Subject: Left robot hands for the national laboratory programme

Dear design office,

Our agency equips university and hospital laboratories with robot arms, bought by public tender. For the next call we need a five-finger left hand that can pick up and use things made for people, such as tools, cups, handles and switches. We expect to buy 200 a year.

Our control software sends six separate commands: one closes each finger, one closes the thumb, and one swings the thumb across the palm. Each finger should press with 10 N at its tip and the thumb with 15 N. An open hand should make a fist within 1.5 seconds. The tips of thumb, index and middle finger must sense touch.

The hand goes on arms with an ISO 9409-1-31.5-4-M5 flange. The arm's cable runs along the outside, so it has to enter the wrist from the side. It brings 24 V and an RS485 bus, and we can give the hand 48 W. When the emergency stop cuts that supply, the hand must not drop what it holds.

Our arms are small. Please keep the hand, with everything needed to mount it, under 800 g, and no longer than 300 mm from flange to fingertip. The palm should be no wider than 90 mm, thumb not counted, or it won't go where a person's hand goes.

The hands work indoors, in dry rooms. Touch-sensing tips will wear, and a laboratory technician should be able to change one with small hand tools, leaving the thumb and the other fingers in place.

This is a premium product, and force and ease of repair weigh more than price. Bids are compared on price too, though, so we don't want to pay for tooling that 200 hands a year can't carry.

Kind regards,
Equipment purchasing, national laboratory programme

# The design

**What the brief comes down to**

Three load cases size the hand: 10 N on a straight fingertip, 15 N at the thumb, and a grip that stays shut without power. Length, width and mass decide where the drives go.

**1. Drives in the palm, with screws that lock**

Motors behind the wrist, with tendons, would leave the palm empty. But the shortest drive that suits a finger is 52.5 mm long, and the hand already measures 271 mm from flange to fingertip. Together that is over 320 mm, against a limit of 300. Back-drivable gearmotors at the knuckles would need brakes to hold a grip without supply.

I choose six bought micro linear servos, each with motor, reducer, lead screw, position track, force cell and driver in one case. They give 105 N working and 150 N at stall, and the screw locks itself. A case is 10.8 mm thick, so four stand side by side at the 18.8 mm knuckle pitch, in a palm 81 mm wide.

**2. One push closes two finger joints**

A second servo per finger has neither room nor a command. Instead, each servo pushes an 11 mm crank on the proximal frame. A steel link runs from the palm side of the knuckle to the back of the middle joint and turns it by about 91 degrees while the knuckle turns 90.

- Stroke: 15.5 mm of the servo's 16.
- Time to a fist: 15.5 mm / 13 mm/s = 1.2 s without load.
- Servo force less 8 % friction: 105 × 0.92 = 96.6 N.
- Lever of the open crank: 8.6 mm.
- Tip force, straight middle finger: the linked joint adds its own turn, so the tip moves as if on a 103 mm lever. 96.6 × 8.6 / 103 = 8.1 N.

That is short of 10 N. Reaching it takes a crank of about 13.6 mm and 19 mm of stroke, which this servo doesn't have. Once the servo has stopped, its locked screw bears 150 N, so the same finger holds 8.1 × 150 / 105 = 11.6 N. So the fingers hold 10 N everywhere but can't all drive it everywhere. Before release, the four finger servos must give way to stronger self-locking ones that fit the same bays, work at 1.1 × 105 × 10 / 8.1 = 143 N, with a tenth to spare for friction I can only estimate, and average at least 15.5 mm / 1.5 s = 10.3 mm/s from standstill. Their mass and current have to be settled with the maker, as at today's current per newton the six servos alone would take (4 × 1.09 + 2 × 0.8) A × 8 V = 48 W, and pins and frame worked out again for the higher stall force. An open finger's crank comes to rest on its bracket, so a push on a straight finger bypasses the servo.

**3. A thumb that carries its own servo**

The thumb swings 75 degrees about an upright pin. A bend servo in the palm would have to follow that swing with its rod, so it rides inside the first thumb segment, 19 mm thick. Its tail is pinned to the swivel behind the base pivot, so it pushes on the base joint as well as the middle one. Two side links tie those joints together and a third turns the tip. The three turn 18.5, 33 and 19 degrees, about 70 in all.

The swing servo lies across the lower palm on a 7.8 mm crank and uses 9.5 of its 10 mm. It gives 96.6 N × 7.8 mm = 0.75 N m at mid-stroke, enough to place the thumb.

**4. One metal frame takes the servo forces**

Printed shells could carry the fingers, but then 150 N per servo would pull on plastic between tail and knuckle. A tray milled in 7075 aluminium takes it instead: 14.7 mm deep, 17.1 at the neck, with ribs between the servos. Knuckle brackets, tail clevises, thumb bracket and swing anchor are screwed to it. Two dowels under the thumb bracket carry the thumb's twist. No servo force has to pass through the shells, though one screw ties the palm shell to the swing anchor.

**5. Pivots that fit in a finger**

A 2.5 by 6 mm ball bearing would leave only 0.3 mm of wall in a knuckle bracket's 6.6 mm eye. Main pivots are 2.49 mm stainless pins in 2.51 mm phosphor bronze bushes. A flange on each bush takes end thrust. Finger links and servos turn on hardened 2 mm dowels, pressed into one part and free in the other; each thumb link has a dowel at one end and a main pin at the other.

**6. Touch in three tips**

A magnet sits in a soft silicone pad above a three-axis Hall chip, so the chip feels push and shear and nothing electrical is in the wearing surface. Pad and board sit in a printed housing held by two screws. Ring and little finger have plain rubber tips bonded to their cores.

**7. Power and leads**

Six servos at work take 6 × 0.8 A × 8 V = 38 W, which leaves about 20 % of the 48 W for converters and electronics. The main board lies in the frame's neck, where two gap pads pass the converters' heat into the aluminium.

Touch leads are gripped in a keyhole in each housing, slide under the pads and are tied in the palm, so no joint pulls on a plug. All sockets lie below the swing servo, open to the front.

**8. The wrist**

A cup-shaped collar bolts to the flange from inside, with a 19.98 mm pilot and four holes on 31.5 mm. The cable enters through an 18 mm wide window in its side. The hand's 38 mm spigot then drops in and is held by four radial M3 screws.

**How the pieces are made**

- Frame, brackets, finger and thumb segments: milled in aluminium, because dies for so many different parts don't pay at 200 hands. Pockets get cutter radii. The frame and most parts that carry pivots are 7075; the thumb's two halves, the swing anchor and the tail keeper are 6061.
- Collar and wrist adapter: turned, then milled or drilled.
- Shells, cover, sensor housings, pad carriers and tie mount: printed in tough resin. Shells, cover and housings get 0.25 mm of room round most of their joints.
- Pads and plain tips: moulded in NBR; gel pads in silicone. Soft skins need moulds, and these are small.
- Links: laser-cut from stainless sheet, then reamed.
- Pins, bushes, spacers, rod ends and lock nuts: turned.
- Bought: servos, connector, dowels, screws, standoffs, magnets and gap pads.

**Assembly and service**

1. Press the bushes; fit rod ends to the servos, set them on a gauge and lock them.
2. Build each finger with its bracket, link, servo and clevis as one module.
3. Build the thumb from the tip down, and close its two halves round servo and pad carrier.
4. Fit the connector to the wrist adapter, screw the frame on and fit the main board.
5. Screw on the fingers, then the thumb with its swing servo.
6. Fit the tips and route, tie and plug the leads; fit the pads.
7. Close both shells, slide on the wrist cover and add the collar.

To change a touch tip, take the hand out of its collar, then remove the wrist cover, palm shell and the screwed pads over that lead. The new lead is threaded through before it gets its plug housing; on the thumb it is drawn under the first pad, which stays on. Thumb and swing servo stay in place.

**Check against the brief**

The verdicts are for the hand as modelled below, still with 105 N finger servos.

- Six commands, touch in three tips: met.
- Tools, cups, handles and switches: not shown; samples of each have to be tried before release.
- 10 N per finger: held in every pose, at least 11.6 N on the locked screw. Missed when driving: straight, the index gives 8.6 N, the middle finger 8.1 and the ring finger 9.5. The little finger gives 11.8. Shut, the index and middle finger fall short again, at about 8.8 and 8.1 N.
- 15 N at the thumb: to be tested. I estimate 15.1 N at its weakest pose, so there is no margin. If it falls short, the bend servo must be a stronger one too.
- Fist in 1.5 s: 1.2 s without load, which leaves 0.3 s for starting the servos in turn; to be tested under load.
- Grip without supply: the self-locking screws bear 150 N against 105 N at full grip, but they hold a position, not a force. How much grip goes as the soft pads creep has to be worked out; to be tested under vibration.
- 48 W: met at full grip, 1.8 A × 24 V = 43 W with converter losses. If all six servos start or stall together they draw 6 × 2 A × 8 V = 96 W for a moment. So the controller must start them in turn, stop each one when its force cell reads 105 N, and let no more than five drive at once, while the sixth rests on its locked screw: (2 + 4 × 0.8) A × 8 V = 42 W, or about 47 W with losses. Missed when a moving hand is suddenly blocked: five servos can draw 5 × 2 A × 8 V = 80 W for a moment. Their drivers need a lower current limit, to be agreed with the maker, and the peak is then to be tested.
- Flange, side cable, 24 V, RS485: met.
- Length 300 mm: met, 271. Palm 90 mm: met, 81.
- Mass 800 g: to be weighed. My estimate piece by piece is about 716 g, 84 g under the limit, and the hand's stated mass follows it. The four M5 flange screws, their locating pin and the stronger finger servos aren't in the model yet, and what they add must stay within those 84 g.
- Changing a touch tip: thumb and other fingers stay on and the screws need only small tools, but the hand must come off its collar, and drawing the new lead through is to be tested. The bonded ring and little tips are not so easy.
- Price: not costed. Nor are the six moulds for pads, tips and gel pads, whose share in each of 200 hands a year has to be worked out.

Other weak spots: I expect about 1.4 mm of shake at a straight fingertip, as no spring takes up the play. The swing holds only about 13 N sideways at the ends of its range (150 N × 6.2 mm / 71 mm); the brief names no sideways load, so the buyer must be asked if that is enough. With the thumb unswung, its first pad meets the palm at 14 of the base joint's 18.5 degrees, so the controller stops it there until the thumb has swung 7 degrees. The joints have no seals, which suits dry rooms only.

design.py (build123d, millimetres) builds the pieces and their assembly, and ends with product, the parts list, where each made piece names the folder of its shop programs. Its other words: bodies: what moves as one, the first standing still; joins: how the copies of a body hold; joints: a tree, each at 0 in the pose drawn; stops: copies that meet at the end of a range; loops: pins that close a linkage; order: each copy with the way it comes from, and how far; show: about six seconds of the product at work; stands: false if it is held, hung or bolted down; mounted: what a wall, door or bench holds; part_of: the larger machine; yearly: how many are made in a year; spec: the ratings, loads, sizes and flows of such a product; drives: what moves each axis; tools: tool points with their payload; harnesses: wires and cables with their ends, holds and runs, cut to length. Part 1 of 3:

FILE: design.py
"""Five-finger left robot hand: six linear servos, twelve joints, touch sensors in three tips."""
from functools import cache
from math import acos, asin, atan2, copysign, cos, degrees, dist, radians, sin, tan

from build123d import *


# ---------------------------------------------------------------- fits and fasteners
PITCH = {1.6: 0.35, 2: 0.4, 2.5: 0.45, 3: 0.5, 4: 0.7}
PIVOT = 2.5  # reamed in line through both walls of every main pivot
PIVOT_PIN, BUSH_BORE = PIVOT - 0.01, PIVOT + 0.01
BAND, BAND_L = PIVOT + 0.02, 1.4  # under each pivot pin's head, pressed into the near wall
BUSH_SEAT, BUSH_PRESS = 4, 0.03
SHORT_BUSH, LONG_BUSH = 2.3, 6.4  # under the flange; the long one stands through a finger's fork as its second thrust face
FLANGE_D, FLANGE_T = 5, 0.4  # a bush is pressed home on its flange, which takes the end thrust
DOWEL, DOWEL_SEAT, DOWEL_HOLE = 2.008, 1.99, 2.02  # hardened ISO 8734 2 m6 pin: pressed flush into its fork, free in the eye
SLOT = 3.2  # between the prongs of the narrow forks
PLAY = 0.1  # end play on each side of a fork
PRINT_GAP = 0.25  # round the printed pieces
LEAD_IN, HOLE_LEAD_IN = 0.3, 0.2  # the second on holes under 3 mm
HEAD_SEAT, SCREW_HOLE = 3.7, 1.8  # for an ISO 7045 M1.6 screw
PIN_HEAD, PIN_HEAD_H, PIN_HEAD_SEAT = 4.6, 1.1, 4.8
FINGER_HEAD, FINGER_HEAD_SEAT, THUMB_HEAD = 4, 4.2, 3.5
SLEEVE_THREAD = 3.6
PIN_SLOT, PIN_SLOT_DEEP = 1, 0.5  # as wide as the smallest end mill
PAN_HEADS = {1.6: (3.2, 1.3), 2: (4, 1.6)}

# ---------------------------------------------------------------- folded linear servo, from its tail pin
SERVO_T, SERVO_W, SERVO_R = 10.8, 24.8, 2.5
SERVO_CELL, SERVO_FOOT, SERVO_TOP, SERVO_NOSE = 4, 9.5, 42.5, 8.4  # both strokes have one body; the longer has a nose round its rod
STROKE = {"finger": 16, "thumb": 10, "swing": 10}
SERVO_SHUT = {"finger": 49.5, "thumb": 43, "swing": 43}  # to the end of the rod
SERVO_EYE_R, SERVO_EYE_W = 3, 4
ROD_D, ROD_GUIDE, ROD_PROUD, ROD_THREAD, RESERVE = 5, 6, 0.5, 3, 0.25  # every axis has this much stroke to spare at each end
SERVO_N, SERVO_HOLD_N, SERVO_SPEED, LINKAGE_EFFICIENCY = 105, 150, 13, 0.92
ROD_END, SHORT_ROD_END, ROD_EYE_R, ROD_EYE_W, ROD_NOSE_R, ROD_STUD = 7.5, 5, 2.3, 3, 2, 2.5
NUT_AF, NUT_H, STUD_RELIEF, ROD_SHOULDER = 4.5, 1.8, 0.9, 3  # a standard nut would not follow the rod through its slots
OUTLETS = {"finger": ((0, -8.5, SERVO_FOOT), (0, 0, -1)),
           "thumb": ((0, -19, 11), (0, *polar(-1, 54))),
           "swing": ((0, SERVO_T / 2 - SERVO_W, 14), (0, -1, 0))}
OUTLET_D, OUTLET_H = 4, 0.8

# ---------------------------------------------------------------- fingers: points are (y, z) from the knuckle
FINGERS = ["index", "middle", "ring", "little"]
FINGER_PITCH, KNUCKLE_Y = 18.8, -2.5
KNUCKLE_Z = [152, 152, 152, 150.8]
FAN = [-1.5, 0.5, 2, 3.5]
TIP_LENGTH = [46.5, 49.5, 41.5, 32.5]
KNUCKLE_RANGE = 90
MID_JOINT = (-4.5, 32.5)
LINK_ROOT = (-4.5, -4)
LINK_TIP = (3.9, -4.5)  # from the middle joint
CRANK_R, CRANK_ANGLE, CRANK_EYE_R, CRANK_W = 11, -36, 2.6, 12
FINGER_TAIL_Y = 11.3  # the servo stands nearly upright at mid-stroke
ROOT_W, TOP_W, ROOT_Z, EAR_R = 14.6, 12.4, -7.2, 3
ROOT_BACK, TOP_BACK, BACK_R, FRAME_FRONT = 8.2, 6.3, 4.5, -3.4
BRACKET_W, FORK_W, CHANNEL_FLOOR, ROOT_SLOT_TOP = 8, 6, 4.6, 9.5
PAD_FRONT, PAD_R, PAD_WALL, PAD_NOTCH_Z, PAD_CHANNEL = -8.4, 4, 1, 26.3, 5.6
PAD_SCREW_X, PAD_SCREW_Z, PAD_SEAT = 5, 15.5, -5.8
PAD_SKIN, CARRIER_Z, BRIDGE_Z, BRIDGE_W, BRIDGE_T = 0.8, (-4.2, 24), 14.5, 4.4, 0.9  # rigid carrier under the rubber
PEG_X, PEG_Z, PEG_D, PEG_L, PEG_HOLE = 5.7, -3, 1.2, 1.2, 1.4  # the holes are ISO 273 medium, as those of the carrier's screws
SLEEVE_SEAT, SLEEVE_END = 5.3, 5.9  # under the head and under the screw of the middle joint
BASE_W, BASE_H, STOP_GAP = 13.6, 4.6, 0.02  # foot of the knuckle bracket; the open finger's crank stops on it
BASE_FRONT, BASE_SCREW_X, TOE_Z, ROD_WAY, ROD_WAY_W = 3, 4.5, -8.6, (7.2, 11), 6
CLEVIS_W, CLEVIS_FOOT, CLEVIS_SCREW_X, CLEVIS_SCREW_Z = 13, -5.3, 4.3, -3
LINK_T, LINK_EYE_R = 2.5, 2.3

# fingertips, from the middle joint
SHOULDER_Z = EAR_R + 0.2
CORE_FACE = 2.5
CORE_EDGE = [(-8, 5), (-1.5, 5, 4), (CORE_FACE, 10, 4), (CORE_FACE, 17, 6), (4.5, 22), (14, 22)]
TONGUE_W, TONGUE_Y, TONGUE_TOP, BOND_GAP = 5, (1, 3.2), 27, 0.05
TIP_SCREW_X, TIP_SCREW_Z, TIP_SEAT = 4.7, 13.7, -1.3
SCOOPS = [(9, 24, 1.8), (9, 26, 1.8), (9.5, 24, 1.9), (9.5, 20.5, 1.9)]  # from, to, depth
GEL_W, GEL_L, GEL_H, GEL_R, GEL_FLOOR, GEL_FROM_TIP = 10.6, 17, 5.8, 2.5, -2, 12.5
TOUCH_W, TOUCH_L, TOUCH_T, CHIP_ROOM = 8, 14, 0.8, 3
MAGNET_D, MAGNET_H, MAGNET_MOUTH, MAGNET_LIP, GEL_SQUEEZE = 2, 1, 1.3, 0.5, 0.4
GRIP_D, GRIP_MOUTH, GRIP_L, TIP_GRIP = 1.4, 0.7, 3, (-0.8, 15)  # the four wires are pressed one by one into this keyhole
WIRE_WALL_Z = 24  # the wall between wire way and tongue ends square here, and below it the two are one room
DIMPLE_X, DIMPLE_BELOW, DIMPLE_D, DIMPLE_FLOOR = 2.2, 2.4, 1.6, -4.4  # two sunk dots under a finger's window

# ---------------------------------------------------------------- thumb: points are (toward the pads, along) from its base pin
SWING_AT, SWING_OPEN, SWING_RANGE = (-22.5, -20, 74), 15, 75
SWING_TO_BASE, THUMB_LEAN = 12.5, 33
BEND_RANGE = 18.5
SWIVEL_H, SWIVEL_W, SWIVEL_SLOT, LUG_T, LUG_R = 11, 11, 6, 2.8, 5
SWING_CRANK_R, SWING_CRANK_ANGLE, SWING_SERVO_ANGLE = 7.8, 50.5, 13
SPACER_D, SPACER_BORE = 3.6, 2.05
THUMB_HALF, THUMB_ROOM, THUMB_BACK_R, THUMB_WALL = 9.5, 7.1, 6, 0.9
CHEEK_T, HEAD_SINK, BEVEL = 1.5, 0.7, 0.35
RAM_WAY = 2.6  # the crank pin is pressed in through the middle segment's rear flank
NUT_WAY, NUT_WAY_TOP = (-6.8, -0.9), 50.8  # a step in the middle segment's ears clears the rod's lock nut
HUB_D, HUB_WAY = 4, 5.4  # a cheek's hub reaches in to the middle joint's bush
KEEPER_SCREW, HORN, MIDDLE, LINK_PIN, END = (-9.2, 1.2), (8.9, 4.5), (1, 56.3), (-4.4, 55.3), (-0.3, 79)
CHEEK_PIN, CHEEK_SCREW = (6.5, 50.3), (3.2, 45.6)
TAIL, TAIL_EAR_R, KEEPER_BOSS_Y = (-9.2, 3.5), 2.5, 5.8  # the bend servo stands on the swivel, so it pushes on the base joint too
END_LINK_PIN, TIP_POCKET_FLOOR, THUMB_CRANK_EYE_R = (-1.8, 70.2), -12.5, 2.2
SIDE_LINK_T, SIDE_LINK_Y, TIP_FORK_W, LINK_SLOT_TOP, LINK_WAY_FLOOR, TIP_SLOT_TOP = 1.2, 5.6, 8, 59.8, -2, 76
FIRST_BACK = [(-14.8, -5), (-17.3, 28), (-15.3, 58)]
MIDDLE_BACK = [(-16.3, 48), (-14.4, 68), (-12.9, 85)]
FIRST_PAD_EDGE = [(7.3, 8.6), (-3.6, 32.3, 8), (0.2, 39.2), (9.4, 48)]
MIDDLE_PAD_EDGE = [(1.9, 77), (-3.6, 69.9, 5), (6, 60.3)]
TIP_EDGE = [(-1.2, 83.4), (0.7, 87.4, 2.5), (-8.9, 91.6, 3), (-10.6, 105, 20), (-13.8, 113)]
FIRST_PAD_FRONT = [(16.4, 6), (16.5, 24), (12.6, 52)]
FIRST_PAD_SKIN, CARRIER_LUGS, CARRIER_LUG_D = 1.2, [(3.4, 13.3), (-3.8, 31.5)], 5  # the carrier's lugs are shut in between the halves
MIDDLE_PAD_FRONT = [(8.4, 52), (8.6, 66), (7.2, 84)]
MIDDLE_PAD_SCREW, MIDDLE_PAD_SCREW_Y, MIDDLE_PAD_SEAT = (-0.2, 66.5), 6.6, 2
MIDDLE_PAD_SKIN = 1  # on a rigid carrier
THUMB_TIP_SCREW, THUMB_TIP_SEAT = (2, 88.8), 5.6
THUMB_GEL_AT, THUMB_GEL_LEAN = (-4.9, 99.2), 35
THUMB_GRIP = (1.8, 85.4)
KEEPER = [(-11.5, -1.3, 1), (-6.9, -1.3, 1), (-6.9, 3.7, 1), (-2.6, 4, 1), (-2.8, 6.9, 1), (-11.7, 6.2, 1.2)]
THUMB_TIP_ROWS = [(80, 9.3, -5.2, 13.1, 7, 6), (86, 9.2, -5.9, 13.2, 7, 6), (91, 9, -5.9, 13.4, 7, 6), (95, 8.8, -4.2, 13.7, 6.5, 6),
                  (99, 8.5, -1.4, 14.2, 6, 5.8), (103, 8, 1.4, 14.7, 5.3, 5.3), (106, 7.3, 3.6, 15.1, 4.7, 4.7), (108.3, 6.3, 5.4, 15.2, 4.2, 4.2),
                  (110, 4.8, 7, 14.4, 3.3, 3.3), (111, 3, 8.5, 13.1, 2.1, 2.1), (111.4, 1, 10.1, 11.6, 0.7, 0.7)]

# ---------------------------------------------------------------- palm and wrist: rows are z, half width, front, back, front radius, back radius, middle
WALL, CROWN = 1.6, 3
SEAM_Z, SEAM_SAG, SEAM_SPAN, SEAM_Y, SKIRT_Z, LIP = 63, 2, 31, 1, 15.5, 1.5
PALM_ROWS = [(59, 37.3, -25, 22, 17.5, 14, -2), (81, 39, -24.2, 21.8, 15, 11, -1.5), (104, 40.1, -21.2, 21.3, 12.3, 8.6, -1),
             (127, 40.6, -17.8, 20.9, 10.5, 7.3, -0.6), (150, 40.6, -16.2, 20.6, 10, 7, -0.5)]
WRIST_ROUNDS = [(SKIRT_Z, 28.3), (21, 28.6), (27, 28.6), (32, 27.8), (37, 25.9), (41.5, 24.9)]
WRIST_ROWS = [*[(z, r, -r, r, r, r, 0) for z, r in WRIST_ROUNDS], (46, 26.4, -24.8, 24.2, 24, 24, -0.5), (52, 30.6, -24.8, 23.2, 22.4, 21, -1.1),
              (58, 34.9, -24.9, 22.4, 19.7, 16.8, -1.6), (SEAM_Z, 37.7, -25, 22, 17.1, 13.6, -1.9)]
RIM = [(-30, 141.5), (-14, 141.5, 4), (-7, 146.4, 12), (3, 148.4, 20), (12, 148.4, 20), (30, 145)]
OPENING_X, OPENING_Z, HEEL_R = -12.5, (89, 91.5), 2.5
RIM_ROUND, SKIRT_ROUND = 0.6, 0.8
DISH_AT, DISH_SIZE, DISH_BLEND = (-38, -25, 80), (26, 13.5, 44), 3
PALM_SCREW_X, PALM_SCREW_Z, PALM_SEAT = 17.5, 131, -15.4
SIDE_SCREW_Y, SIDE_SCREW_Z, SIDE_BOSS_X, SIDE_SEAT = -5, 85, 33.6, 36.6
BACK_SCREW_Z, BACK_SEAT = 124, 18.8
MID_POSTS, HEEL_POST, POST_BOSS_D = [(-18.3, 98), (16.6, 98)], (-1.4, 85), 5
PALM_RIB_T, PALM_RIB_H, PALM_RIB_Z = 1.6, 3, (65.5, 75, 85, 98, 114)
PLATE_Y, PLATE_BACK, RIB_Y, RIB_TOP, BOSS_D, POCKET_R = 14.5, 17, 2.3, 142, 3.8, 2.1  # the palm frame is a tray: its walls run from foot to knuckles, its ribs from above the neck's channel to the knuckles
SPINE_BACK, SPINE_EDGE = 19.4, [(11, 22), (11, 67, 4)]
NECK_ROUND = [(22.5, 20), (22.5, 46, 10), (45, 95)]  # radius and height; the wrist cover's waist slides over it
WALL_X, CHANNEL_X, LEDGE_X, CHANNEL_TOP = 18.5, 16, 14.4, 77.4  # the main board lies in the neck's channel
HEAT_SEAT_Y, HEAT_SEAT_Z, SPINE_HOLLOW, SPINE_FLOOR = 12.5, 61.5, (-9, 9, 36, 60), 17.6
PLATE_TOP = 144.5  # 1.5 d above the knuckle brackets' screws
PLATE_EDGE = [(WALL_X, 22), (WALL_X, 61, 6), (29.5, 67.5, 2), (32.9, 88, 6), (35.7, 132, 6), (35.7, PLATE_TOP)]
INDEX_EDGE = [(WALL_X, 22), (WALL_X, 62, 4), (27.6, 65.2, 1), (27.6, 76, 4), (34.7, 79.5, 3), (36.4, PLATE_TOP)]  # the thumb bracket stands on a solid block of this wall
BAY_Z, RIB_RELIEF, RELIEF_Z, WINDOW_W, WINDOW_Z = -71, 0.8, (-50.5, -14.5), 10, (-58, -20)  # a finger's bay, from its knuckle
POST_L, POST_AF = 16, 3.5
MOUNT_W, BAR_T, BAR_L, TIE_AT = 6.2, 2.6, 11, (5, 8)  # tie mount on the heel standoff: a bar for the thumb's leads, one for the fingers'
THUMB_BAR_Y, FINGER_BAR_Y = (-8.2, -3.6), (-13.4, -10.4)
FOOT_Y, FOOT_TOP, FOOT_NOTCH_X, FOOT_SCREWS, FOOT_DOWEL = 6, 28.5, 8, [(6.5, 9.8), (11.4, 5.2)], (11, 14)
BRACKET_SCREW_Z, BRACKET_THREAD, ANCHOR_SCREW_X, ANCHOR_SCREW_Z, ANCHOR_H, ANCHOR_SEAT_Y = 4.5, 6.2, 25.6, 3.2, 12, 10.5
BRACKET_DOWELS, DOWEL_SUNK, DOWEL_ROOM = [(2.8, -6.6), (-2.8, 2.2)], 3, 4  # they carry the thumb's moment into the frame
SPIGOT_D, SPIGOT_L, SPIGOT_BORE, SPIGOT_HOLE_Z = 38, 17.8, 31, 9.5
ADAPTER_D, ADAPTER_TOP, SOCKET_Y, SOCKET_D = 40, 22, -3, 12
NOTCH_W, NOTCH_DEEP = 17, 15  # finger and thumb reach the plug's ring through the spigot
COLLAR_D, COLLAR_STEP_D, COLLAR_SEAT_R, COLLAR_SEAT_D, COLLAR_ANGLE = 54, 50, 23.5, 6.5, -20
ARM_PCD, ARM_HOLE, ARM_DOWEL, ARM_PILOT, ARM_PILOT_L = 31.5, 5.5, 5, 19.98, 3  # tool side of an ISO 9409-1-31.5-4-M5 flange
CUP_D, CUP_BORE, CUP_TOP, CUP_FLOOR, ARM_FACE = 46, 41, 4.5, -33, -37  # room for a GX12 plug and its cable's bend
CABLE_WINDOW_W, CABLE_WINDOW_Z = 18, (-32.5, -8)  # the plug passes through it
BOARD_Y, BOARD_T = 11.5, 1.6
BOARD_HALF, BOARD_Z, BOARD_CORNER = 15.6, (29, 77), 1.2
SOCKET_X, SOCKET_Z, SOCKET_PITCH = 9.6, 51.9, 6.2  # two columns of upright servo sockets
HOST_SOCKET, TOUCH_SOCKET_X, TOUCH_SOCKET_Z = (0, 48.2), (10.8, 2.8, -10.8), 31.9  # all sockets lie below the swing servo, open to the front
CONVERTERS, GAP_PAD, GAP_PAD_T = [(-5.2, 69.2), (5.2, 66.5)], 8, 1.2  # each sheds its heat into the frame
BOARD_SCREWS = [(-12.6, 56.7), (12.6, 56.7), (-4, 32.2)]


# ---------------------------------------------------------------- worked out from the sizes
def polar(r, angle, origin=(0, 0)):
    return origin[0] + r * cos(radians(angle)), origin[1] + r * sin(radians(angle))


SIDES = (-1, 1)
SERVO_PINS = {kind: shut + RESERVE + (ROD_END if kind == "finger" else SHORT_ROD_END) for kind, shut in SERVO_SHUT.items()}
CRANK = polar(CRANK_R, CRANK_ANGLE)
SERVO_TILT = degrees(asin((FINGER_TAIL_Y - CRANK[0]) / SERVO_PINS["finger"]))
FINGER_TAIL = polar(SERVO_PINS["finger"], SERVO_TILT - 90, CRANK)
LINK_END = (MID_JOINT[0] + LINK_TIP[0], MID_JOINT[1] + LINK_TIP[1])
TOP_Z = MID_JOINT[1] + EAR_R
BASE_BACK, BASE_TOP = PLATE_Y - KNUCKLE_Y, round(CRANK[1] - CRANK_EYE_R - STOP_GAP, 2)
BASE_SCREW_Z = BASE_TOP - BASE_H / 2
THRUST = FLANGE_T + PLAY  # from a bushed tongue to its fork
SPACER_L, FINGER_SPACER_L = ((fork - ROD_EYE_W) / 2 - PLAY for fork in (SWIVEL_SLOT, BRACKET_W + 2 * THRUST))
MAGNET_Z = CHIP_ROOM + MAGNET_LIP
MIDDLE_EAR = SLOT / 2 + SHORT_BUSH
LINK_FLANGE = SIDE_LINK_Y - MIDDLE_EAR - PLAY
POSTS = [*[(s * PALM_SCREW_X, PALM_SCREW_Z) for s in SIDES], *MID_POSTS, HEEL_POST]
SERVO_SOCKETS = {-1: ("J2", "J3", "J6"), 1: ("J4", "J5", "J7")}
SOCKETS = {"J1": HOST_SOCKET, **{name: (s * SOCKET_X, SOCKET_Z - k * SOCKET_PITCH) for s in SIDES for k, name in enumerate(SERVO_SOCKETS[s])},
           **{f"J{n}": (x, TOUCH_SOCKET_Z) for n, x in enumerate(TOUCH_SOCKET_X, 8)}}
BACK_HOLES = [*MID_POSTS, *[(s * PALM_SCREW_X, BACK_SCREW_Z) for s in SIDES]]
KNUCKLE_SEAT = ROOT_W / 2 - 0.2 - PIN_HEAD_H
THUMB_CRANK = polar(SERVO_PINS["thumb"], 90, TAIL)
HORN_ON_SWIVEL, TAIL_ON_SWIVEL = (polar(v, 90 + THUMB_LEAN, polar(u, THUMB_LEAN, (-SWING_TO_BASE, 0))) for u, v in (HORN, TAIL))
TAIL_SLOT_FLOOR = round(TAIL_ON_SWIVEL[0] + SERVO_EYE_R + 0.4, 1)
SWING_CRANK = polar(SWING_CRANK_R, SWING_CRANK_ANGLE)
SWING_TAIL = polar(SERVO_PINS["swing"], SWING_SERVO_ANGLE, polar(SWING_CRANK_R, SWING_CRANK_ANGLE + SWING_OPEN, SWING_AT))
THUMB_SEAT = THUMB_HALF - HEAD_SINK
ARM_DOWEL_AT = polar(ARM_PCD / 2, 90 - COLLAR_ANGLE)
LUG_IN = SWIVEL_H / 2 + THRUST
LUG_OUT = LUG_IN + LUG_T
KNUCKLE_END, SWING_END = (flank - PAN_HEADS[1.6][1] for flank in (KNUCKLE_SEAT + PIN_HEAD_H, LUG_OUT))
X, Y, Z = Vector(1, 0, 0), Vector(0, 1, 0), Vector(0, 0, 1)
CUT, KEEP = Mode.SUBTRACT, Mode.INTERSECT
UP, DOWN = (Align.CENTER, Align.CENTER, Align.MIN), (Align.CENTER, Align.CENTER, Align.MAX)


def facing(at, out):
    """A place whose z points out of the work."""
    return Plane(origin=at, z_dir=out).location


def across(point, y=0):
    """A point of the thumb's side view, y from its middle plane."""
    return point[0], y, point[1]


HAND = Pos(0, 0, ARM_PILOT_L - ARM_FACE)  # heights are measured from the end of the wrist spigot, which stands here
KNUCKLES = [Pos((i - 1.5) * FINGER_PITCH, KNUCKLE_Y, KNUCKLE_Z[i]) * Rot(0, FAN[i], 0) for i in range(4)]
MID_JOINTS = [k * Pos(0, *MID_JOINT) for k in KNUCKLES]
CLEVISES = [k * Pos(0, *FINGER_TAIL) for k in KNUCKLES]
SWIVEL = Pos(SWING_AT) * Rot(0, 0, SWING_OPEN)
THUMB = SWIVEL * Pos(-SWING_TO_BASE, 0, 0) * Rot(0, -THUMB_LEAN, 0)
FINGER_SERVOS = [c * Rot(SERVO_TILT, 0, 0) for c in CLEVISES]
THUMB_SERVO = THUMB * Pos(across(TAIL)) * Rot(0, 0, 90)
SWING_SERVO = Pos(*SWING_TAIL, SWING_AT[2]) * Rot(0, 0, SWING_SERVO_ANGLE - 90) * Rot(90, 0, 0)
FINGER_GELS = [Pos(0, GEL_FLOOR, length - GEL_FROM_TIP) * Rot(90, 0, 0) for length in TIP_LENGTH[:2]]
THUMB_GEL = Pos(across(THUMB_GEL_AT)) * Rot(0, -THUMB_GEL_LEAN, 0) * Rot(0, 0, 90) * Rot(90, 0, 0)
GELS = [MID_JOINTS[0] * FINGER_GELS[0], MID_JOINTS[1] * FINGER_GELS[1], THUMB * THUMB_GEL]
MIDDLE_PAD_SCREWS = [facing(across(MIDDLE_PAD_SCREW, s * MIDDLE_PAD_SCREW_Y), X + Z) for s in SIDES]
MIDDLE_PAD = Pos(across(MIDDLE_PAD_SCREW)) * Rot(0, 45, 0)
COLLAR_SCREWS = [Rot(0, 0, COLLAR_ANGLE + 90 * k) * facing((0, 0, SPIGOT_HOLE_Z), X) for k in range(4)]
FRAME_SCREWS = [facing((p.X, PLATE_BACK, p.Z), Y) for p in [
    *[(k * Pos(s * BASE_SCREW_X, 0, BASE_SCREW_Z)).position for k in KNUCKLES for s in SIDES],
    *[(c * Pos(s * CLEVIS_SCREW_X, 0, CLEVIS_SCREW_Z)).position for c in CLEVISES for s in SIDES]]]
BRACKET_SCREWS = [facing((SWING_AT[0], PLATE_BACK, SWING_AT[2] + s * BRACKET_SCREW_Z), Y) for s in SIDES]
BRACKET_DOWEL_SEATS = [facing((SWING_AT[0] + x, RIB_Y, SWING_AT[2] + z), -Y) for x, z in BRACKET_DOWELS]
ANCHOR_SCREWS = [facing((ANCHOR_SCREW_X, PLATE_BACK, SWING_AT[2] + s * ANCHOR_SCREW_Z), Y) for s in SIDES]
FOOT_HOLES = [(s * x, y) for x, y in FOOT_SCREWS for s in SIDES]
BOARD_EDGE = [(s * (BOARD_HALF - u), z) for s in SIDES
              for u, z in [(BOARD_CORNER, BOARD_Z[0]), (0, BOARD_Z[0] + BOARD_CORNER), (0, BOARD_Z[1] - BOARD_CORNER), (BOARD_CORNER, BOARD_Z[1])][::s]]
BACK_SCREWS = [facing(across(at, BACK_SEAT), Y) for at in BACK_HOLES]
PALM_SCREWS = [facing((s * PALM_SCREW_X, PALM_SEAT, PALM_SCREW_Z), -Y) for s in SIDES]
SIDE_SCREW = facing((SIDE_SEAT, SIDE_SCREW_Y, SIDE_SCREW_Z), X)


# ---------------------------------------------------------------- sketches and features
def outline(*corners):
    """A polygon; a corner's third number is its radius."""
    with BuildSketch() as sketch:
        Polygon(*[c[:2] for c in corners], align=None)
        for u, v, *radius in corners:
            if radius:
                fillet(sketch.vertices().sort_by_distance((u, v, 0))[0], radius[0])
    return sketch.sketch


def lobes(*circles):
    """The outline that runs anticlockwise, tangent, round circles (u, v, r); a negative radius is a hollow."""
    pairs = list(zip(circles, circles[1:] + circles[:1]))
    normals = [degrees(atan2(b[1] - a[1], b[0] - a[0]) - acos((a[2] - b[2]) / dist(a[:2], b[:2]))) for a, b in pairs]
    with BuildSketch() as sketch:
        with BuildLine():
            for (a, b), come, go in zip(pairs, normals, normals[1:] + normals[:1]):
                Line(polar(a[2], come, a), polar(b[2], come, b))
                if b[2]:
                    turn = (go - come) % 360 - 360 * (b[2] < 0)
                    ThreePointArc(*[polar(b[2], come + turn * f, b) for f in (0, 0.5, 1)])
        make_face()
    return sketch.sketch


def window(u0, u1, v0, v1, r=0):
    return outline(*[(u, v, r) if r else (u, v) for u, v in ((u0, v0), (u1, v0), (u1, v1), (u0, v1))])


def section(z, half, front, back, front_r, back_r, middle=0):
    """Eight tangent arcs: four corners and four slightly crowned sides."""
    sag, c, s = tan(radians(CROWN / 2)), cos(radians(CROWN)), sin(radians(CROWN))
    x = half - sag * ((back - front) - (front_r + back_r) * (1 - s)) / 2
    right = []
    for y, r, way in ((front, front_r, -1), (back, back_r, 1)):
        centre = (x - r * c, y - way * (r * c + sag * (x - r * c + r * s)))
        right.append([polar(r, way * a, centre) for a in (CROWN, 45, 90 - CROWN)][::way])
    right = [*right[0], (half, (right[0][2][1] + right[1][0][1]) / 2), *right[1]]
    ring = [(u + middle, v, z) for u, v in (*right, (0, back), *[(-u, v) for u, v in right[::-1]], (0, front), right[0])]
    return Wire([Edge.make_three_point_arc(*ring[k:k + 3]) for k in range(0, 16, 2)])


def refined(rows, steps=3):
    """More rows, on a smooth curve through the given ones."""
    ends = [[2 * u - v for u, v in zip(a, b)] for a, b in (rows[:2], rows[:-3:-1])]
    run, out = [ends[0], *rows, ends[1]], []
    for four in zip(run, run[1:], run[2:], run[3:]):
        for t in (k / steps for k in range(steps)):
            out.append(tuple(b + t * (c - a + t * (2 * a - 5 * b + 4 * c - d + t * (3 * (b - c) + d - a))) / 2 for a, b, c, d in zip(*four)))
    return [*out, rows[-1]]


def skin(rows, wall=0, past=0):
    """A smooth body through rows; with a wall, the room inside it, which runs past both ends."""
    wires = []
    for k, (z, half, front, back, front_r, back_r, *middle) in enumerate(rows):
        a, b = rows[max(k - 1, 0)], rows[min(k + 1, len(rows) - 1)]
        side = wall * dist(a[:2], b[:2]) / (b[0] - a[0])
        z += past * ((k == len(rows) - 1) - (k == 0))
        wires.append(section(z, half - side, front + wall, back - wall, front_r - side, back_r - side, *middle))
    return Solid.make_loft(wires)


def ridge(arc, reach, half, radius, inset=0):
    """A thumb body between flat flanks: from a curved edge, rounded on both sides, to x = reach."""
    arc = [(u + inset, v) for u, v in arc]
    with BuildPart() as body:
        with BuildSketch(Plane.XZ):
            with BuildLine():
                ThreePointArc(*arc)
                Polyline(arc[2], (reach, arc[2][1]), (reach, arc[0][1]), arc[0])
            make_face()
        extrude(amount=half, both=True)
        fillet(body.edges().filter_by(GeomType.CIRCLE), radius)
    return body.part


def along_x(sketch, x0, x1, mode=Mode.ADD):
    """Extrudes a (y, z) sketch."""
    extrude(Plane.YZ.offset(x0) * sketch, x1 - x0, dir=X, mode=mode)


def along_y(sketch, y0, y1, mode=Mode.ADD):
    """Extrudes an (x, z) sketch."""
    extrude(Plane.XZ.offset(-y0) * sketch, y1 - y0, dir=Y, mode=mode)


def along_z(sketch, z0, z1, mode=Mode.ADD):
    """Extrudes an (x, y) sketch."""
    extrude(Plane.XY.offset(z0) * sketch, z1 - z0, dir=Z, mode=mode)


def bevelled(sketch):
    """An (x, z) sketch as thick as the thumb, its edges bevelled on both flanks."""
    with BuildPart() as plate:
        along_y(sketch, -THUMB_HALF, THUMB_HALF)
        chamfer(plate.faces().filter_by(Axis.Y).edges(), BEVEL)
    return plate.part


def disc(at, d):
    with BuildSketch() as sketch, Locations(at):
        Circle(d / 2)
    return sketch.sketch


def turned(*profile):
    """Revolves (radius, z) corners about z."""
    revolve(Plane.XZ * outline(*profile), Axis.Z)


def drilled(places, d, depth):
    with Locations(*places):
        Cylinder(d / 2, depth, align=DOWN, mode=CUT)


def lead_in(places, d):
    """The chamfer at a bore's mouth."""
    size = LEAD_IN if d > 3 else HOLE_LEAD_IN
    with Locations(*places):
        Cone(d / 2, d / 2 + size, size, align=DOWN, mode=CUT)


def reamed(places, d, depth):
    drilled(places, d, depth)
    lead_in(places, d)


def flared(half, floor, mouth):
    """A fork's slot, as (across, along), with a lead-in on both sides."""
    lip = mouth - copysign(LEAD_IN, mouth - floor)
    return outline((-half, floor), (half, floor), (half, lip), (half + LEAD_IN, mouth), (-half - LEAD_IN, mouth), (-half, lip))


def tapped(places, d, depth):
    """A blind thread, its core drilled two pitches deeper."""
    drilled(places, d, depth)
    drilled(places, d - PITCH[d], depth + 2 * PITCH[d])


def seated(places, hole=SCREW_HOLE, depth=6, seat=HEAD_SEAT):
    """A screw's hole below its seat, and the counterbore above."""
    drilled(places, hole, depth)
    with Locations(*places):
        Cylinder(seat / 2, 10, align=UP, mode=CUT)


# ---------------------------------------------------------------- fingers
def make_knuckle_bracket():
    low, half = BASE_TOP - BASE_H, BRACKET_W / 2
    with BuildPart() as bracket:
        along_x(lobes((0, 0, 3.3), (*LINK_ROOT, 2.6), (-5.2, -8.6, -1.8), (-3.4, low, 0), (BASE_BACK, low, 0), (BASE_BACK, TOE_Z, 0),
                      (4.4, TOE_Z + 1.8, -1.8)), -half, half)
        along_x(window(BASE_FRONT, BASE_BACK, low, BASE_TOP), -BASE_W / 2, BASE_W / 2)
        along_x(window(-9, 6, TOE_Z, 5), -SLOT / 2, SLOT / 2, CUT)
        along_z(lobes(*[(0, y, ROD_WAY_W / 2) for y in ROD_WAY]), low, TOE_Z + 2, CUT)  # the servo's rod rocks in this slot
        reamed([facing((s * half, 0, 0), X * s) for s in SIDES], BUSH_SEAT, half)
        reamed([facing((half, *LINK_ROOT), X)], DOWEL_SEAT, BRACKET_W)
        tapped([facing((s * BASE_SCREW_X, BASE_BACK, BASE_SCREW_Z), Y) for s in SIDES], 2.5, 4.3)
    return bracket.part


def make_tail_clevis():
    back, gap = BASE_BACK - FINGER_TAIL_Y, SERVO_EYE_W / 2 + PLAY
    with BuildPart() as clevis:
        along_x(outline((-SERVO_EYE_R, CLEVIS_FOOT, 4), (back, CLEVIS_FOOT), (back, SERVO_EYE_R), (-SERVO_EYE_R, SERVO_EYE_R, 2)), -CLEVIS_W / 2, CLEVIS_W / 2)
        along_y(flared(gap, -SERVO_EYE_R - 0.4, SERVO_EYE_R), -5, 7, CUT)
        reamed([facing((CLEVIS_W / 2, 0, 0), X)], DOWEL_SEAT, CLEVIS_W)
        tapped([facing((s * CLEVIS_SCREW_X, back, CLEVIS_SCREW_Z), Y) for s in SIDES], 2.5, 4.3)
    return clevis.part


def finger_taper(inset=0):
    """The proximal segment seen from the palm."""
    root, top = ROOT_W / 2 - inset, TOP_W / 2 - inset
    return outline((-root, ROOT_Z - 1), (root, ROOT_Z - 1), (top, TOP_Z + 1), (-top, TOP_Z + 1))


def frame_side():
    """The proximal frame seen from the side, drawn a little past its back."""
    return lobes((*MID_JOINT, EAR_R), (FRAME_FRONT - 3, 26.6, -3), (FRAME_FRONT + 3, ROOT_Z + 3, 3), (ROOT_BACK - 2.6, ROOT_Z + 3, 3), (ROOT_BACK + 0.4, TOP_Z, 0))


def make_proximal_frame():
    root, fork = BRACKET_W / 2 + THRUST, FORK_W / 2 + THRUST
    knuckle, middle = facing((KNUCKLE_SEAT, 0, 0), X), facing((SLEEVE_SEAT, *MID_JOINT), X)
    with BuildPart() as frame:
        along_y(finger_taper(), -10, 10)
        along_x(outline((-10, ROOT_Z - 1), (ROOT_BACK, ROOT_Z - 1), (TOP_BACK, TOP_Z + 1), (-10, TOP_Z + 1)), -10, 10, KEEP)
        fillet(frame.faces().sort_by(Axis.Y)[-1].edges().sort_by(SortBy.LENGTH)[-2:], BACK_R)
        along_x(frame_side(), -10, 10, KEEP)
        along_x(lobes((*CRANK, CRANK_EYE_R), (3, 3, 2), (1, -4, 2)), -CRANK_W / 2, CRANK_W / 2)
        along_y(window(-fork, fork, -12, 40), -10, CHANNEL_FLOOR, CUT)
        along_y(window(-root, root, -12, ROOT_SLOT_TOP, 1.6), -10, CHANNEL_FLOOR, CUT)
        along_y(window(-root, root, -12, -2, 1.6), 0, 14, CUT)  # room for the rod end
        reamed([facing((CRANK_W / 2, *CRANK), X)], DOWEL_SEAT, CRANK_W)
        seated([knuckle], PIVOT, KNUCKLE_SEAT, PIN_HEAD_SEAT)
        seated([middle], PIVOT, SLEEVE_SEAT, FINGER_HEAD_SEAT)
        lead_in([knuckle, middle], PIVOT)
        seated([facing((-SLEEVE_END, *MID_JOINT), -X)], PIVOT, SLEEVE_END)
        drilled([facing((s * PEG_X, FRAME_FRONT, PEG_Z), -Y) for s in SIDES], PEG_HOLE, PEG_L + 0.2)
        seated([facing((-KNUCKLE_END, 0, 0), -X)], PIVOT, KNUCKLE_END)
        tapped([facing((s * PAD_SCREW_X, FRAME_FRONT, PAD_SCREW_Z), -Y) for s in SIDES], 1.6, 3.2)
    return frame.part


def pad_channel():
    """The way for link and wires under a proximal pad."""
    return window(-PAD_CHANNEL / 2, PAD_CHANNEL / 2, PAD_FRONT + PAD_WALL, 0, 1)


def pad_body(inset=0):
    with BuildPart() as body:
        along_y(finger_taper(inset), PAD_FRONT + inset, FRAME_FRONT)
        fillet(body.faces().sort_by(Axis.Y)[0].edges().sort_by(SortBy.LENGTH)[-2:], PAD_R - inset)
    return body.part


def pad_slot():
    root = BRACKET_W / 2 + 0.2
    return window(-root, root, -12, ROOT_SLOT_TOP, 1)


def screw_notch(side):
    """Round a pad screw's head, and open to the flank."""
    return lobes(*[(side * x, PAD_SCREW_Z, HEAD_SEAT / 2) for x in (PAD_SCREW_X, ROOT_W)])


def carrier_room():
    """What a proximal pad leaves free for its carrier."""
    with BuildPart() as room:
        add(pad_body(PAD_SKIN))
        along_x(window(-10, 0, *CARRIER_Z), -10, 10, KEEP)
    return room.part


def make_pad_carrier():
    """Two legs, pegged to the frame, and a bridge; the screws bear on it."""
    with BuildPart() as ears:
        for s in SIDES:
            along_y(screw_notch(s), PAD_SEAT, FRAME_FRONT)
        add(pad_body(), mode=KEEP)
    with BuildPart() as carrier:
        add(carrier_room())
        for s in SIDES:
            along_y(screw_notch(s), -10, PAD_SEAT, CUT)
            along_y(disc((s * PEG_X, PEG_Z), PEG_D), FRAME_FRONT, FRAME_FRONT + PEG_L)
        add(ears.part)
        along_y(pad_slot(), -10, 0, CUT)
        along_y(window(-PAD_CHANNEL / 2, PAD_CHANNEL / 2, 0, BRIDGE_Z, 2), -10, 0, CUT)
        along_z(window(-BRIDGE_W / 2, BRIDGE_W / 2, PAD_FRONT + PAD_SKIN + BRIDGE_T, 0, 1.8), 0, 40, CUT)
        drilled([facing((s * PAD_SCREW_X, PAD_SEAT, PAD_SCREW_Z), -Y) for s in SIDES], SCREW_HOLE, 3)
    return carrier.part


def make_proximal_pad():
    with BuildPart() as pad:
        add(pad_body())
        along_x(outline((PAD_FRONT - 0.3, ROOT_Z, 4.5), (-2, ROOT_Z), (-2, 29), (-6.4, 29), (PAD_FRONT - 0.3, 27)), -10, 10, KEEP)
        along_x(frame_side(), -10, 10, CUT)
        add(carrier_room(), mode=CUT)
        along_z(pad_channel(), -12, 40, CUT)
        along_y(pad_slot(), -10, 0, CUT)
        along_y(window(-SLOT / 2, SLOT / 2, 0, ROOT_SLOT_TOP + 2, 0.8), -10, 0, CUT)
        along_y(window(-3.6, 3.6, PAD_NOTCH_Z, 40, 1.8), -10, 0, CUT)
        for s in SIDES:
            along_y(screw_notch(s), -10, 0, CUT)
    return pad.part


def make_finger_link():
    length = dist(LINK_ROOT, LINK_END)
    with BuildPart() as link:
        along_z(lobes((0, 0, LINK_EYE_R), (4.5, -5.4, -4), (length - 4.5, -5.4, -4), (length, 0, LINK_EYE_R), (length - 4.5, 5.4, -4), (4.5, 5.4, -4)), 0, LINK_T)
        reamed([(0, 0, LINK_T), (length, 0, LINK_T)], DOWEL_HOLE, LINK_T)
    return link.part


def tip_row(z):
    """The fingertips' common section: it leans toward the palm and thins as it rises."""
    f = min(z / 36, 1 + (z - 36) / 90)
    return z, 6.2 + 0.4 * f, -3.8 - 3.4 * f, 11.2 - 6.8 * f, 4.8 + 0.6 * f, 4.5 + 0.4 * f


@cache
def tip_skin(length, dome=6):
    rows = [tip_row(2 + (length - dome - 2) * k / 8) for k in range(9)]
    for angle in (20, 38, 55, 70, 84):
        z, half, front, back, front_r, back_r = tip_row(length - dome + dome * sin(radians(angle)))
        f, mid = cos(radians(angle)), (front + back) / 2
        rows.append((z, half * f, mid + (front - mid) * f, mid + (back - mid) * f, front_r * f, back_r * f))
    return skin(rows)


def tongue(grow=0):
    front, back, foot, top = TONGUE_Y[0] - grow, TONGUE_Y[1] + grow, CORE_EDGE[-1][1] + grow, TONGUE_TOP + grow
    return outline((front, 5.5), (5.5, 5.5), (5.5, foot), (back, foot, 1.4), (back, top, 0.8), (front, top, 0.8))


def make_distal_core():
    with BuildPart() as core:
        add(tip_skin(max(TIP_LENGTH)))
        along_x(outline((14, SHOULDER_Z), (-2.6, SHOULDER_Z), (-3.4, CORE_EDGE[0][1]), (-1.5, CORE_EDGE[0][1], 3), *CORE_EDGE[2:]), -10, 10, KEEP)
        along_x(tongue(), -TONGUE_W / 2, TONGUE_W / 2)
        along_x(lobes((0, 0, EAR_R), (*LINK_TIP, 2.2), (6, 4.5, 0), (-2, 4.5, 0)), -FORK_W / 2, FORK_W / 2)
        along_x(outline((-6, -8), (8, -8), (8, SHOULDER_Z), (-0.6, SHOULDER_Z), (-0.6, 9), (-6, 9)), -SLOT / 2, SLOT / 2, CUT)
        reamed([facing((FORK_W / 2, 0, 0), X)], BUSH_SEAT, FORK_W)
        reamed([facing((FORK_W / 2, *LINK_TIP), X)], DOWEL_SEAT, FORK_W)
        tapped([facing((s * TIP_SCREW_X, CORE_FACE, TIP_SCREW_Z), -Y) for s in SIDES], 1.6, 2.8)
    return core.part


def fingertip(i, gap=BOND_GAP):
    """What covers the distal core: scooped below its ball, bevelled at the joint."""
    low, high, deep = SCOOPS[i]
    with BuildPart() as tip:
        add(tip_skin(TIP_LENGTH[i]))
        along_x(outline((14, 0), (-8, 0), *CORE_EDGE), -10, 10, CUT)
        along_x(tongue(gap), -TONGUE_W / 2 - gap, TONGUE_W / 2 + gap, CUT)
        with BuildSketch(Plane.YZ):
            with BuildLine():
                hollow = ThreePointArc(*[(tip_row(z)[2] + d, z) for z, d in ((low, -0.1), ((low + high) / 2, deep), (high, -0.1))])
                Polyline(hollow @ 1, (-12, high), (-12, low), hollow @ 0)
            make_face()
        extrude(amount=10, both=True, mode=CUT)
        along_x(outline((-2.6, 4), (-5.6, 10), (-9, 4)), -10, 10, CUT)
    return tip.part


def make_ring_tip():
    return fingertip(2)


def make_little_tip():
    return fingertip(3)


def sensor_pocket(place):
    """The seat of a gel pad, and the room for the wires under its board."""
    u, v = (GEL_W - GEL_SQUEEZE) / 2, (GEL_L - GEL_SQUEEZE) / 2
    extrude(place * window(-u, u, -v, v, GEL_R - GEL_SQUEEZE / 2), 10, mode=CUT)
    extrude(place * window(-3.3, 3.3, -GEL_L / 2 - 3, -2.5, 1), -2, mode=CUT)


def lead_grip(place, half, root):
    """A block across a wire way, rooted toward -y, whose keyhole squeezes the lead."""
    extrude(place * window(-half, half, -root, GRIP_D), GRIP_L / 2, both=True)
    for hole in (disc((0, 0), GRIP_D), window(-GRIP_MOUTH / 2, GRIP_MOUTH / 2, 0, GRIP_D)):
        extrude(place * hole, GRIP_L / 2, both=True, mode=CUT)


def sensor_housing(i):
    with BuildPart() as housing:
        add(fingertip(i, PRINT_GAP))
        sensor_pocket(FINGER_GELS[i])
        along_x(outline((-6, 3), (1.5, 3), (1.5, WIRE_WALL_Z), (0, WIRE_WALL_Z), (0, TIP_LENGTH[i] - 20), (GEL_FLOOR, TIP_LENGTH[i] - 20), (GEL_FLOOR, 13), (-3.4, 7), (-6, 7)), -1.9, 1.9, CUT)  # wire way
        lead_grip(Pos(0, *TIP_GRIP), 2, 1.4)
        seated([facing((s * TIP_SCREW_X, TIP_SEAT, TIP_SCREW_Z), -Y) for s in SIDES])
        for s in SIDES:
            along_y(disc((s * DIMPLE_X, TIP_LENGTH[i] - GEL_FROM_TIP - GEL_L / 2 - DIMPLE_BELOW), DIMPLE_D), -10, DIMPLE_FLOOR, CUT)
    return housing.part


def make_index_housing():
    return sensor_housing(0)


def make_middle_housing():
    return sensor_housing(1)


def make_gel_pad():
    with BuildPart() as gel:
        along_z(window(-GEL_W / 2, GEL_W / 2, -GEL_L / 2, GEL_L / 2, GEL_R), 0, GEL_H + 1)
        along_y(Pos(0, GEL_H - 10) * Rot(0, 0, -90) * disc((0, 0), 20), -GEL_L, GEL_L, KEEP)
        fillet(gel.faces().sort_by(Axis.Z)[-1].edges(), 0.9)
        along_z(window(-TOUCH_W / 2 - 0.25, TOUCH_W / 2 + 0.25, -TOUCH_L / 2 - 0.25, TOUCH_L / 2 + 0.25, 1), 0, TOUCH_T, CUT)
        along_z(window(-2.8, 2.8, -3, 5.5, 1), 0, CHIP_ROOM, CUT)
        along_z(disc((0, 0), MAGNET_MOUTH), 0, MAGNET_Z, CUT)  # the magnet is buttoned in behind this lip
        along_z(disc((0, 0), MAGNET_D - 0.1), MAGNET_Z, MAGNET_Z + MAGNET_H, CUT)
    return gel.part


def make_touch_board():
    with BuildPart() as board:
        along_z(window(-TOUCH_W / 2, TOUCH_W / 2, -TOUCH_L / 2, TOUCH_L / 2, 1), 0, TOUCH_T)
    return board.part


# ---------------------------------------------------------------- thumb
def make_thumb_bracket():
    back, throat = RIB_Y - SWING_AT[1], SWING_CRANK_R + 3.3
    with BuildPart() as bracket:
        along_z(lobes((0, 0, LUG_R), (LUG_R, back, 0), (-LUG_R, back, 0)), -LUG_OUT, LUG_OUT)
        chamfer(bracket.faces().filter_by(Axis.Z).edges(), BEVEL)
        along_x(window(-10, throat + 1.6, -LUG_IN, LUG_IN, 2.1), -LUG_R, LUG_R, CUT)
        reamed([Pos(0, 0, LUG_OUT)], PIVOT, LUG_OUT)
        seated([facing((0, 0, -SWING_END), -Z)], PIVOT, SWING_END)
        tapped([facing((0, back, s * BRACKET_SCREW_Z), Y) for s in SIDES], 2.5, BRACKET_THREAD)
        reamed([facing(across(at, back), Y) for at in BRACKET_DOWELS], DOWEL_HOLE, DOWEL_ROOM)
    return bracket.part

def make_swivel():
    base, half, high, boss, gap = (-SWING_TO_BASE, 0), SWIVEL_W / 2, SWIVEL_H / 2, THUMB_ROOM - THRUST, SERVO_EYE_W / 2 + PLAY
    with BuildPart() as swivel:
        along_z(lobes((0, 0, half), (*SWING_CRANK, 2.5), (-0.5, half + 3, -3), (-30, half, 0), (-30, -half, 0)), -high, 12)
        along_y(lobes((*TAIL_ON_SWIVEL, TAIL_EAR_R), (base[0] - 4.5, -6.6, -3), (base[0] + 1.5, 2.5 - high, 2.5), (12, -high, 0), (12, high, 0), (HORN_ON_SWIVEL[0] + 2.2, high, 0),
                      (*HORN_ON_SWIVEL, 2.2), (base[0] - 5.5, 7, -5)), -12, 12, KEEP)
        along_z(window(-30, TAIL_SLOT_FLOOR, -gap, gap), -high, high, CUT)  # fork for the bend servo's tail
        along_y(disc(base, 7), -boss, boss)
        along_y(lobes((0, 0, SWIVEL_SLOT / 2), (14, 0, SWIVEL_SLOT / 2)), -12, 12, CUT)
        reamed([facing(across(base, s * boss), Y * s) for s in SIDES], BUSH_SEAT, boss)
        reamed([facing(across(p, -half), -Y) for p in (HORN_ON_SWIVEL, TAIL_ON_SWIVEL)], DOWEL_SEAT, SWIVEL_W + 1)
        reamed([facing((0, 0, s * high), Z * s) for s in SIDES], BUSH_SEAT, high)
        reamed([facing((*SWING_CRANK, -high), -Z)], DOWEL_SEAT, SWIVEL_H)
    return swivel.part


def make_swing_anchor():
    half, gap, ear = ANCHOR_H / 2, SERVO_EYE_W / 2 + PLAY, SIDE_SCREW_Z - SWING_AT[2]
    x, (y0, y1) = SWING_TAIL[0], (SIDE_SCREW_Y - 2.5, SIDE_SCREW_Y + 2.5)
    with BuildPart() as anchor:
        along_z(outline((ANCHOR_SCREW_X - 3.6, ANCHOR_SEAT_Y), (ANCHOR_SCREW_X - 3.6, 6.5, 2), (x - 3.2, 3.5, 3), (x - 2.6, y0, 3), (SIDE_BOSS_X, y0), (SIDE_BOSS_X, y1 + 1, 2),
                        (ANCHOR_SCREW_X + 3.6, ANCHOR_SEAT_Y)), -half, half)
        along_z(window(SIDE_BOSS_X - 3.5, SIDE_BOSS_X, y0, y1), half, ear + 2.5)
        along_x(Rot(0, 0, -90) * flared(gap, SWING_TAIL[1] + SERVO_EYE_R + 0.6, y0), 15, 45, CUT)
        reamed([facing((*SWING_TAIL, -half), -Z)], DOWEL_SEAT, ANCHOR_H)
        drilled([facing((SIDE_BOSS_X, SIDE_SCREW_Y, ear), X)], 1.6, 3.5)
        tapped([facing((ANCHOR_SCREW_X, ANCHOR_SEAT_Y, s * ANCHOR_SCREW_Z), Y) for s in SIDES], 2.5, 4.3)
    return anchor.part


def cheek_outline(grow=0):
    return lobes((*MIDDLE, 3 + grow), (-0.7, 40.9, 1 + grow), (CHEEK_PIN[0] + 0.6, CHEEK_PIN[1], 3 + grow), (6.2, 55.3, -1.7 + grow))


def first_half(side):
    """One half of the first segment: a tray that holds the servo."""
    with BuildPart() as room:
        add(ridge(FIRST_BACK, 16, THUMB_ROOM, 4, THUMB_WALL))
        if side < 0:  # boss for the keeper's screw
            along_y(lobes((*KEEPER_SCREW, 2), (-20, KEEPER_SCREW[1] + 2, 0), (-20, -8, 0), (KEEPER_SCREW[0] + 2, -8, 0)), -12, -KEEPER_BOSS_Y, CUT)
    with BuildPart() as half:
        add(ridge(FIRST_BACK, 14, THUMB_HALF, THUMB_BACK_R))
        add(room.part, mode=CUT)
        along_y(lobes((*CHEEK_SCREW, 2), (*CHEEK_PIN, 2.4)), side * SIDE_LINK_Y, side * (THUMB_ROOM + 1))
        add(bevelled(outline((-19, 3), (-12, -3.2, 4), (2, -3.8, 6), (8.2, 3.5, 7), *FIRST_PAD_EDGE, (9.8, 53, 2.5), (3.5, 52.8), (1, 49.4, 2), (-7.6, 49.7, 7),
                             (-13, 53.4, 6), (-19, 55.8))), mode=KEEP)
        along_y(window(-20, 20, -10, 60), 0, -side * 12, CUT)
        along_y(lobes((-2.1, 60, 0), (-0.7, 40.9, 1.1), (14, 52, 0), (14, 60, 0)), side * (THUMB_HALF - CHEEK_T), side * 12, CUT)
        along_y(outline((-0.7, 39.8), (3, 38), (16, 52), (0, 52)), side * (THUMB_HALF - CHEEK_T), side * 12, CUT)
        for at in CARRIER_LUGS:
            along_y(disc(at, CARRIER_LUG_D + PLAY), 0, side * (THUMB_HALF - FIRST_PAD_SKIN), CUT)
        if side < 0:
            along_y(keeper_outline(0.1), -12, CHEEK_T - THUMB_HALF, CUT)
            along_y(disc(KEEPER_SCREW, 1.6), -12, 0, CUT)
        else:
            lead_in([facing((0, THUMB_SEAT, 0), Y)], PIVOT)
        seated([facing(across(p, side * THUMB_SEAT), Y * side) for p in ((0, 0), CHEEK_PIN)], PIVOT, THUMB_SEAT)
        along_y(disc(CHEEK_SCREW, 1.6), -12, 12, CUT)
    return half.part


def make_thumb_front_half():
    return first_half(-1)


def make_thumb_rear_half():
    return first_half(1)


def keeper_outline(grow=0):
    with BuildSketch() as sketch:
        add(outline(*KEEPER))
        if grow:
            offset(amount=grow)
    return sketch.sketch


def make_tail_keeper():
    with BuildPart() as keeper:
        along_y(keeper_outline(), -THUMB_HALF, CHEEK_T - THUMB_HALF)
        seated([facing(across(KEEPER_SCREW, -THUMB_SEAT), -Y)])
    return keeper.part


def make_front_cheek():
    pivots = [facing(across(p, -THUMB_SEAT), -Y) for p in (MIDDLE, CHEEK_PIN)]
    with BuildPart() as cheek:
        along_y(cheek_outline(), -THUMB_HALF, CHEEK_T - THUMB_HALF)
        chamfer(cheek.faces().sort_by(Axis.Y)[0].edges(), BEVEL)
        along_y(disc(MIDDLE, HUB_D), CHEEK_T - THUMB_HALF, -MIDDLE_EAR - THRUST)
        seated(pivots, PIVOT)
        lead_in(pivots, PIVOT)
        seated([facing(across(CHEEK_SCREW, -THUMB_SEAT), -Y)])
    return cheek.part


def make_rear_cheek():
    with BuildPart() as cheek:
        mirror(make_front_cheek(), Plane.XZ)
    return cheek.part


def first_pad_room(layers=1):
    """Inside the first pad's rubber; with two layers, inside its carrier."""
    inset = layers * FIRST_PAD_SKIN
    return ridge(FIRST_PAD_FRONT, -10, THUMB_HALF - inset, 8 - inset, -inset)


def first_pad_outline():
    return outline(*FIRST_PAD_EDGE, (10.4, 49), (20, 39), (20, 14), (14.4, 9.2, 3))


def make_first_pad_carrier():
    """A rigid arch under the rubber; it stands on the edges of both halves."""
    with BuildPart() as carrier:
        add(first_pad_room())
        add(first_pad_room(2), mode=CUT)
        along_y(first_pad_outline(), -12, 12, KEEP)
        for z0, z1 in ((0, 16.5), (40, 60)):  # ways for the leads
            along_x(window(-3.2, 3.2, z0, z1, 2.5), 8, 22, CUT)
        for at in CARRIER_LUGS:
            for s in SIDES:
                along_y(disc(at, CARRIER_LUG_D), s * THUMB_ROOM, s * (THUMB_HALF - FIRST_PAD_SKIN))
    return carrier.part


def make_first_pad():
    with BuildPart() as pad:
        add(ridge(FIRST_PAD_FRONT, -8, THUMB_HALF, 8))
        add(first_pad_room(), mode=CUT)
        along_y(first_pad_outline(), -12, 12, KEEP)
        along_x(window(-3, 3, 0, 12.5, 2.5), 10, 22, CUT)  # the leads leave here
    return pad.part


def middle_outline():
    with BuildSketch() as sketch:
        add(outline((-19, 56.1), (-12.9, 53.7, 6), (-7.5, 50, 7), (-2.4, 50, 2), (-1.2, 53.2, 1.6), (3.6, 53.2, 2), (6, 56, 3), *MIDDLE_PAD_EDGE[::-1],
                    (END[0], END[1] + 2.8), (-2, 81.4), (-7.5, 80, 12), (-19, 83.4)))
        add(disc(END, 2 * EAR_R))
    return sketch.sketch


def make_thumb_middle():
    ear, fork = MIDDLE_EAR, TIP_FORK_W / 2 + THRUST
    with BuildPart() as middle:
        add(ridge(MIDDLE_BACK, 10, THUMB_HALF, THUMB_BACK_R))
        add(bevelled(middle_outline()), mode=KEEP)
        along_y(lobes((*THUMB_CRANK, THUMB_CRANK_EYE_R), (-3, 52, 1), (-10, 54, THUMB_CRANK_EYE_R)), -ear, ear)
        along_x(window(-fork, fork, 63.2, 90, 2.1), TIP_POCKET_FLOOR, 12, CUT)
        along_z(window(-13.4, 12, -SLOT / 2, SLOT / 2, 1.55), 45, LINK_SLOT_TOP, CUT)
        along_y(window(*NUT_WAY, 45, NUT_WAY_TOP), -ear, ear, CUT)
        along_y(window(LINK_WAY_FLOOR, 12, 58, 67), -SLOT / 2, SLOT / 2, CUT)
        for s in SIDES:
            along_z(window(-11, 12, *sorted((s * ear, s * THUMB_ROOM)), 1.55), 45, LINK_SLOT_TOP, CUT)
            along_y(lobes((*MIDDLE, 3.2), (-1.9, 46, 0), (12, 46, 0), (12, 66, 0), (3, 66, 0)), s * (THUMB_HALF - CHEEK_T - PLAY), s * 12, CUT)
            along_y(lobes((*MIDDLE, HUB_WAY / 2), (MIDDLE[0] - HUB_WAY / 2, 46, 0), (12, 46, 0), (12, MIDDLE[1] + HUB_WAY / 2, 0)), s * ear, s * 12, CUT)
            seated([facing(across(p, s * THUMB_SEAT), Y * s) for p in (LINK_PIN, END)], PIVOT, THUMB_SEAT)
        lead_in([facing(across(p, THUMB_SEAT), Y) for p in (LINK_PIN, END)], PIVOT)
        reamed([facing(across(MIDDLE, s * ear), Y * s) for s in SIDES], BUSH_SEAT, ear)
        reamed([facing(across(THUMB_CRANK, ear), Y)], DOWEL_SEAT, 2 * ear)
        along_y(disc(THUMB_CRANK, RAM_WAY), ear, 12, CUT)
        tapped(MIDDLE_PAD_SCREWS, 1.6, 3.6)
    return middle.part


def middle_pad_room():
    """Inside the middle pad's rubber."""
    return ridge(MIDDLE_PAD_FRONT, -10, THUMB_HALF - MIDDLE_PAD_SKIN, 8 - MIDDLE_PAD_SKIN, -MIDDLE_PAD_SKIN)


def trim_middle_pad():
    """What the pad and its carrier share: outline, room for the ears, wire slot, and a notch in each flank for a screw's head."""
    along_y(outline(*MIDDLE_PAD_EDGE, (6.6, 59.7), (6.8, 57.3), (12, 57.3), (12, 74.6), (3.4, 81.2), (1.9, 81.2)), -12, 12, KEEP)
    along_y(disc(END, 2 * EAR_R + 0.2), -12, 12, CUT)
    along_x(window(-2, 2, 50, 65, 1.5), -8, 12, CUT)
    for s in SIDES:
        extrude(MIDDLE_PAD * Pos(0, 0, MIDDLE_PAD_SEAT) * lobes(*[(0, s * y, HEAD_SEAT / 2) for y in (MIDDLE_PAD_SCREW_Y, 12)]), 15, dir=X + Z, mode=CUT)
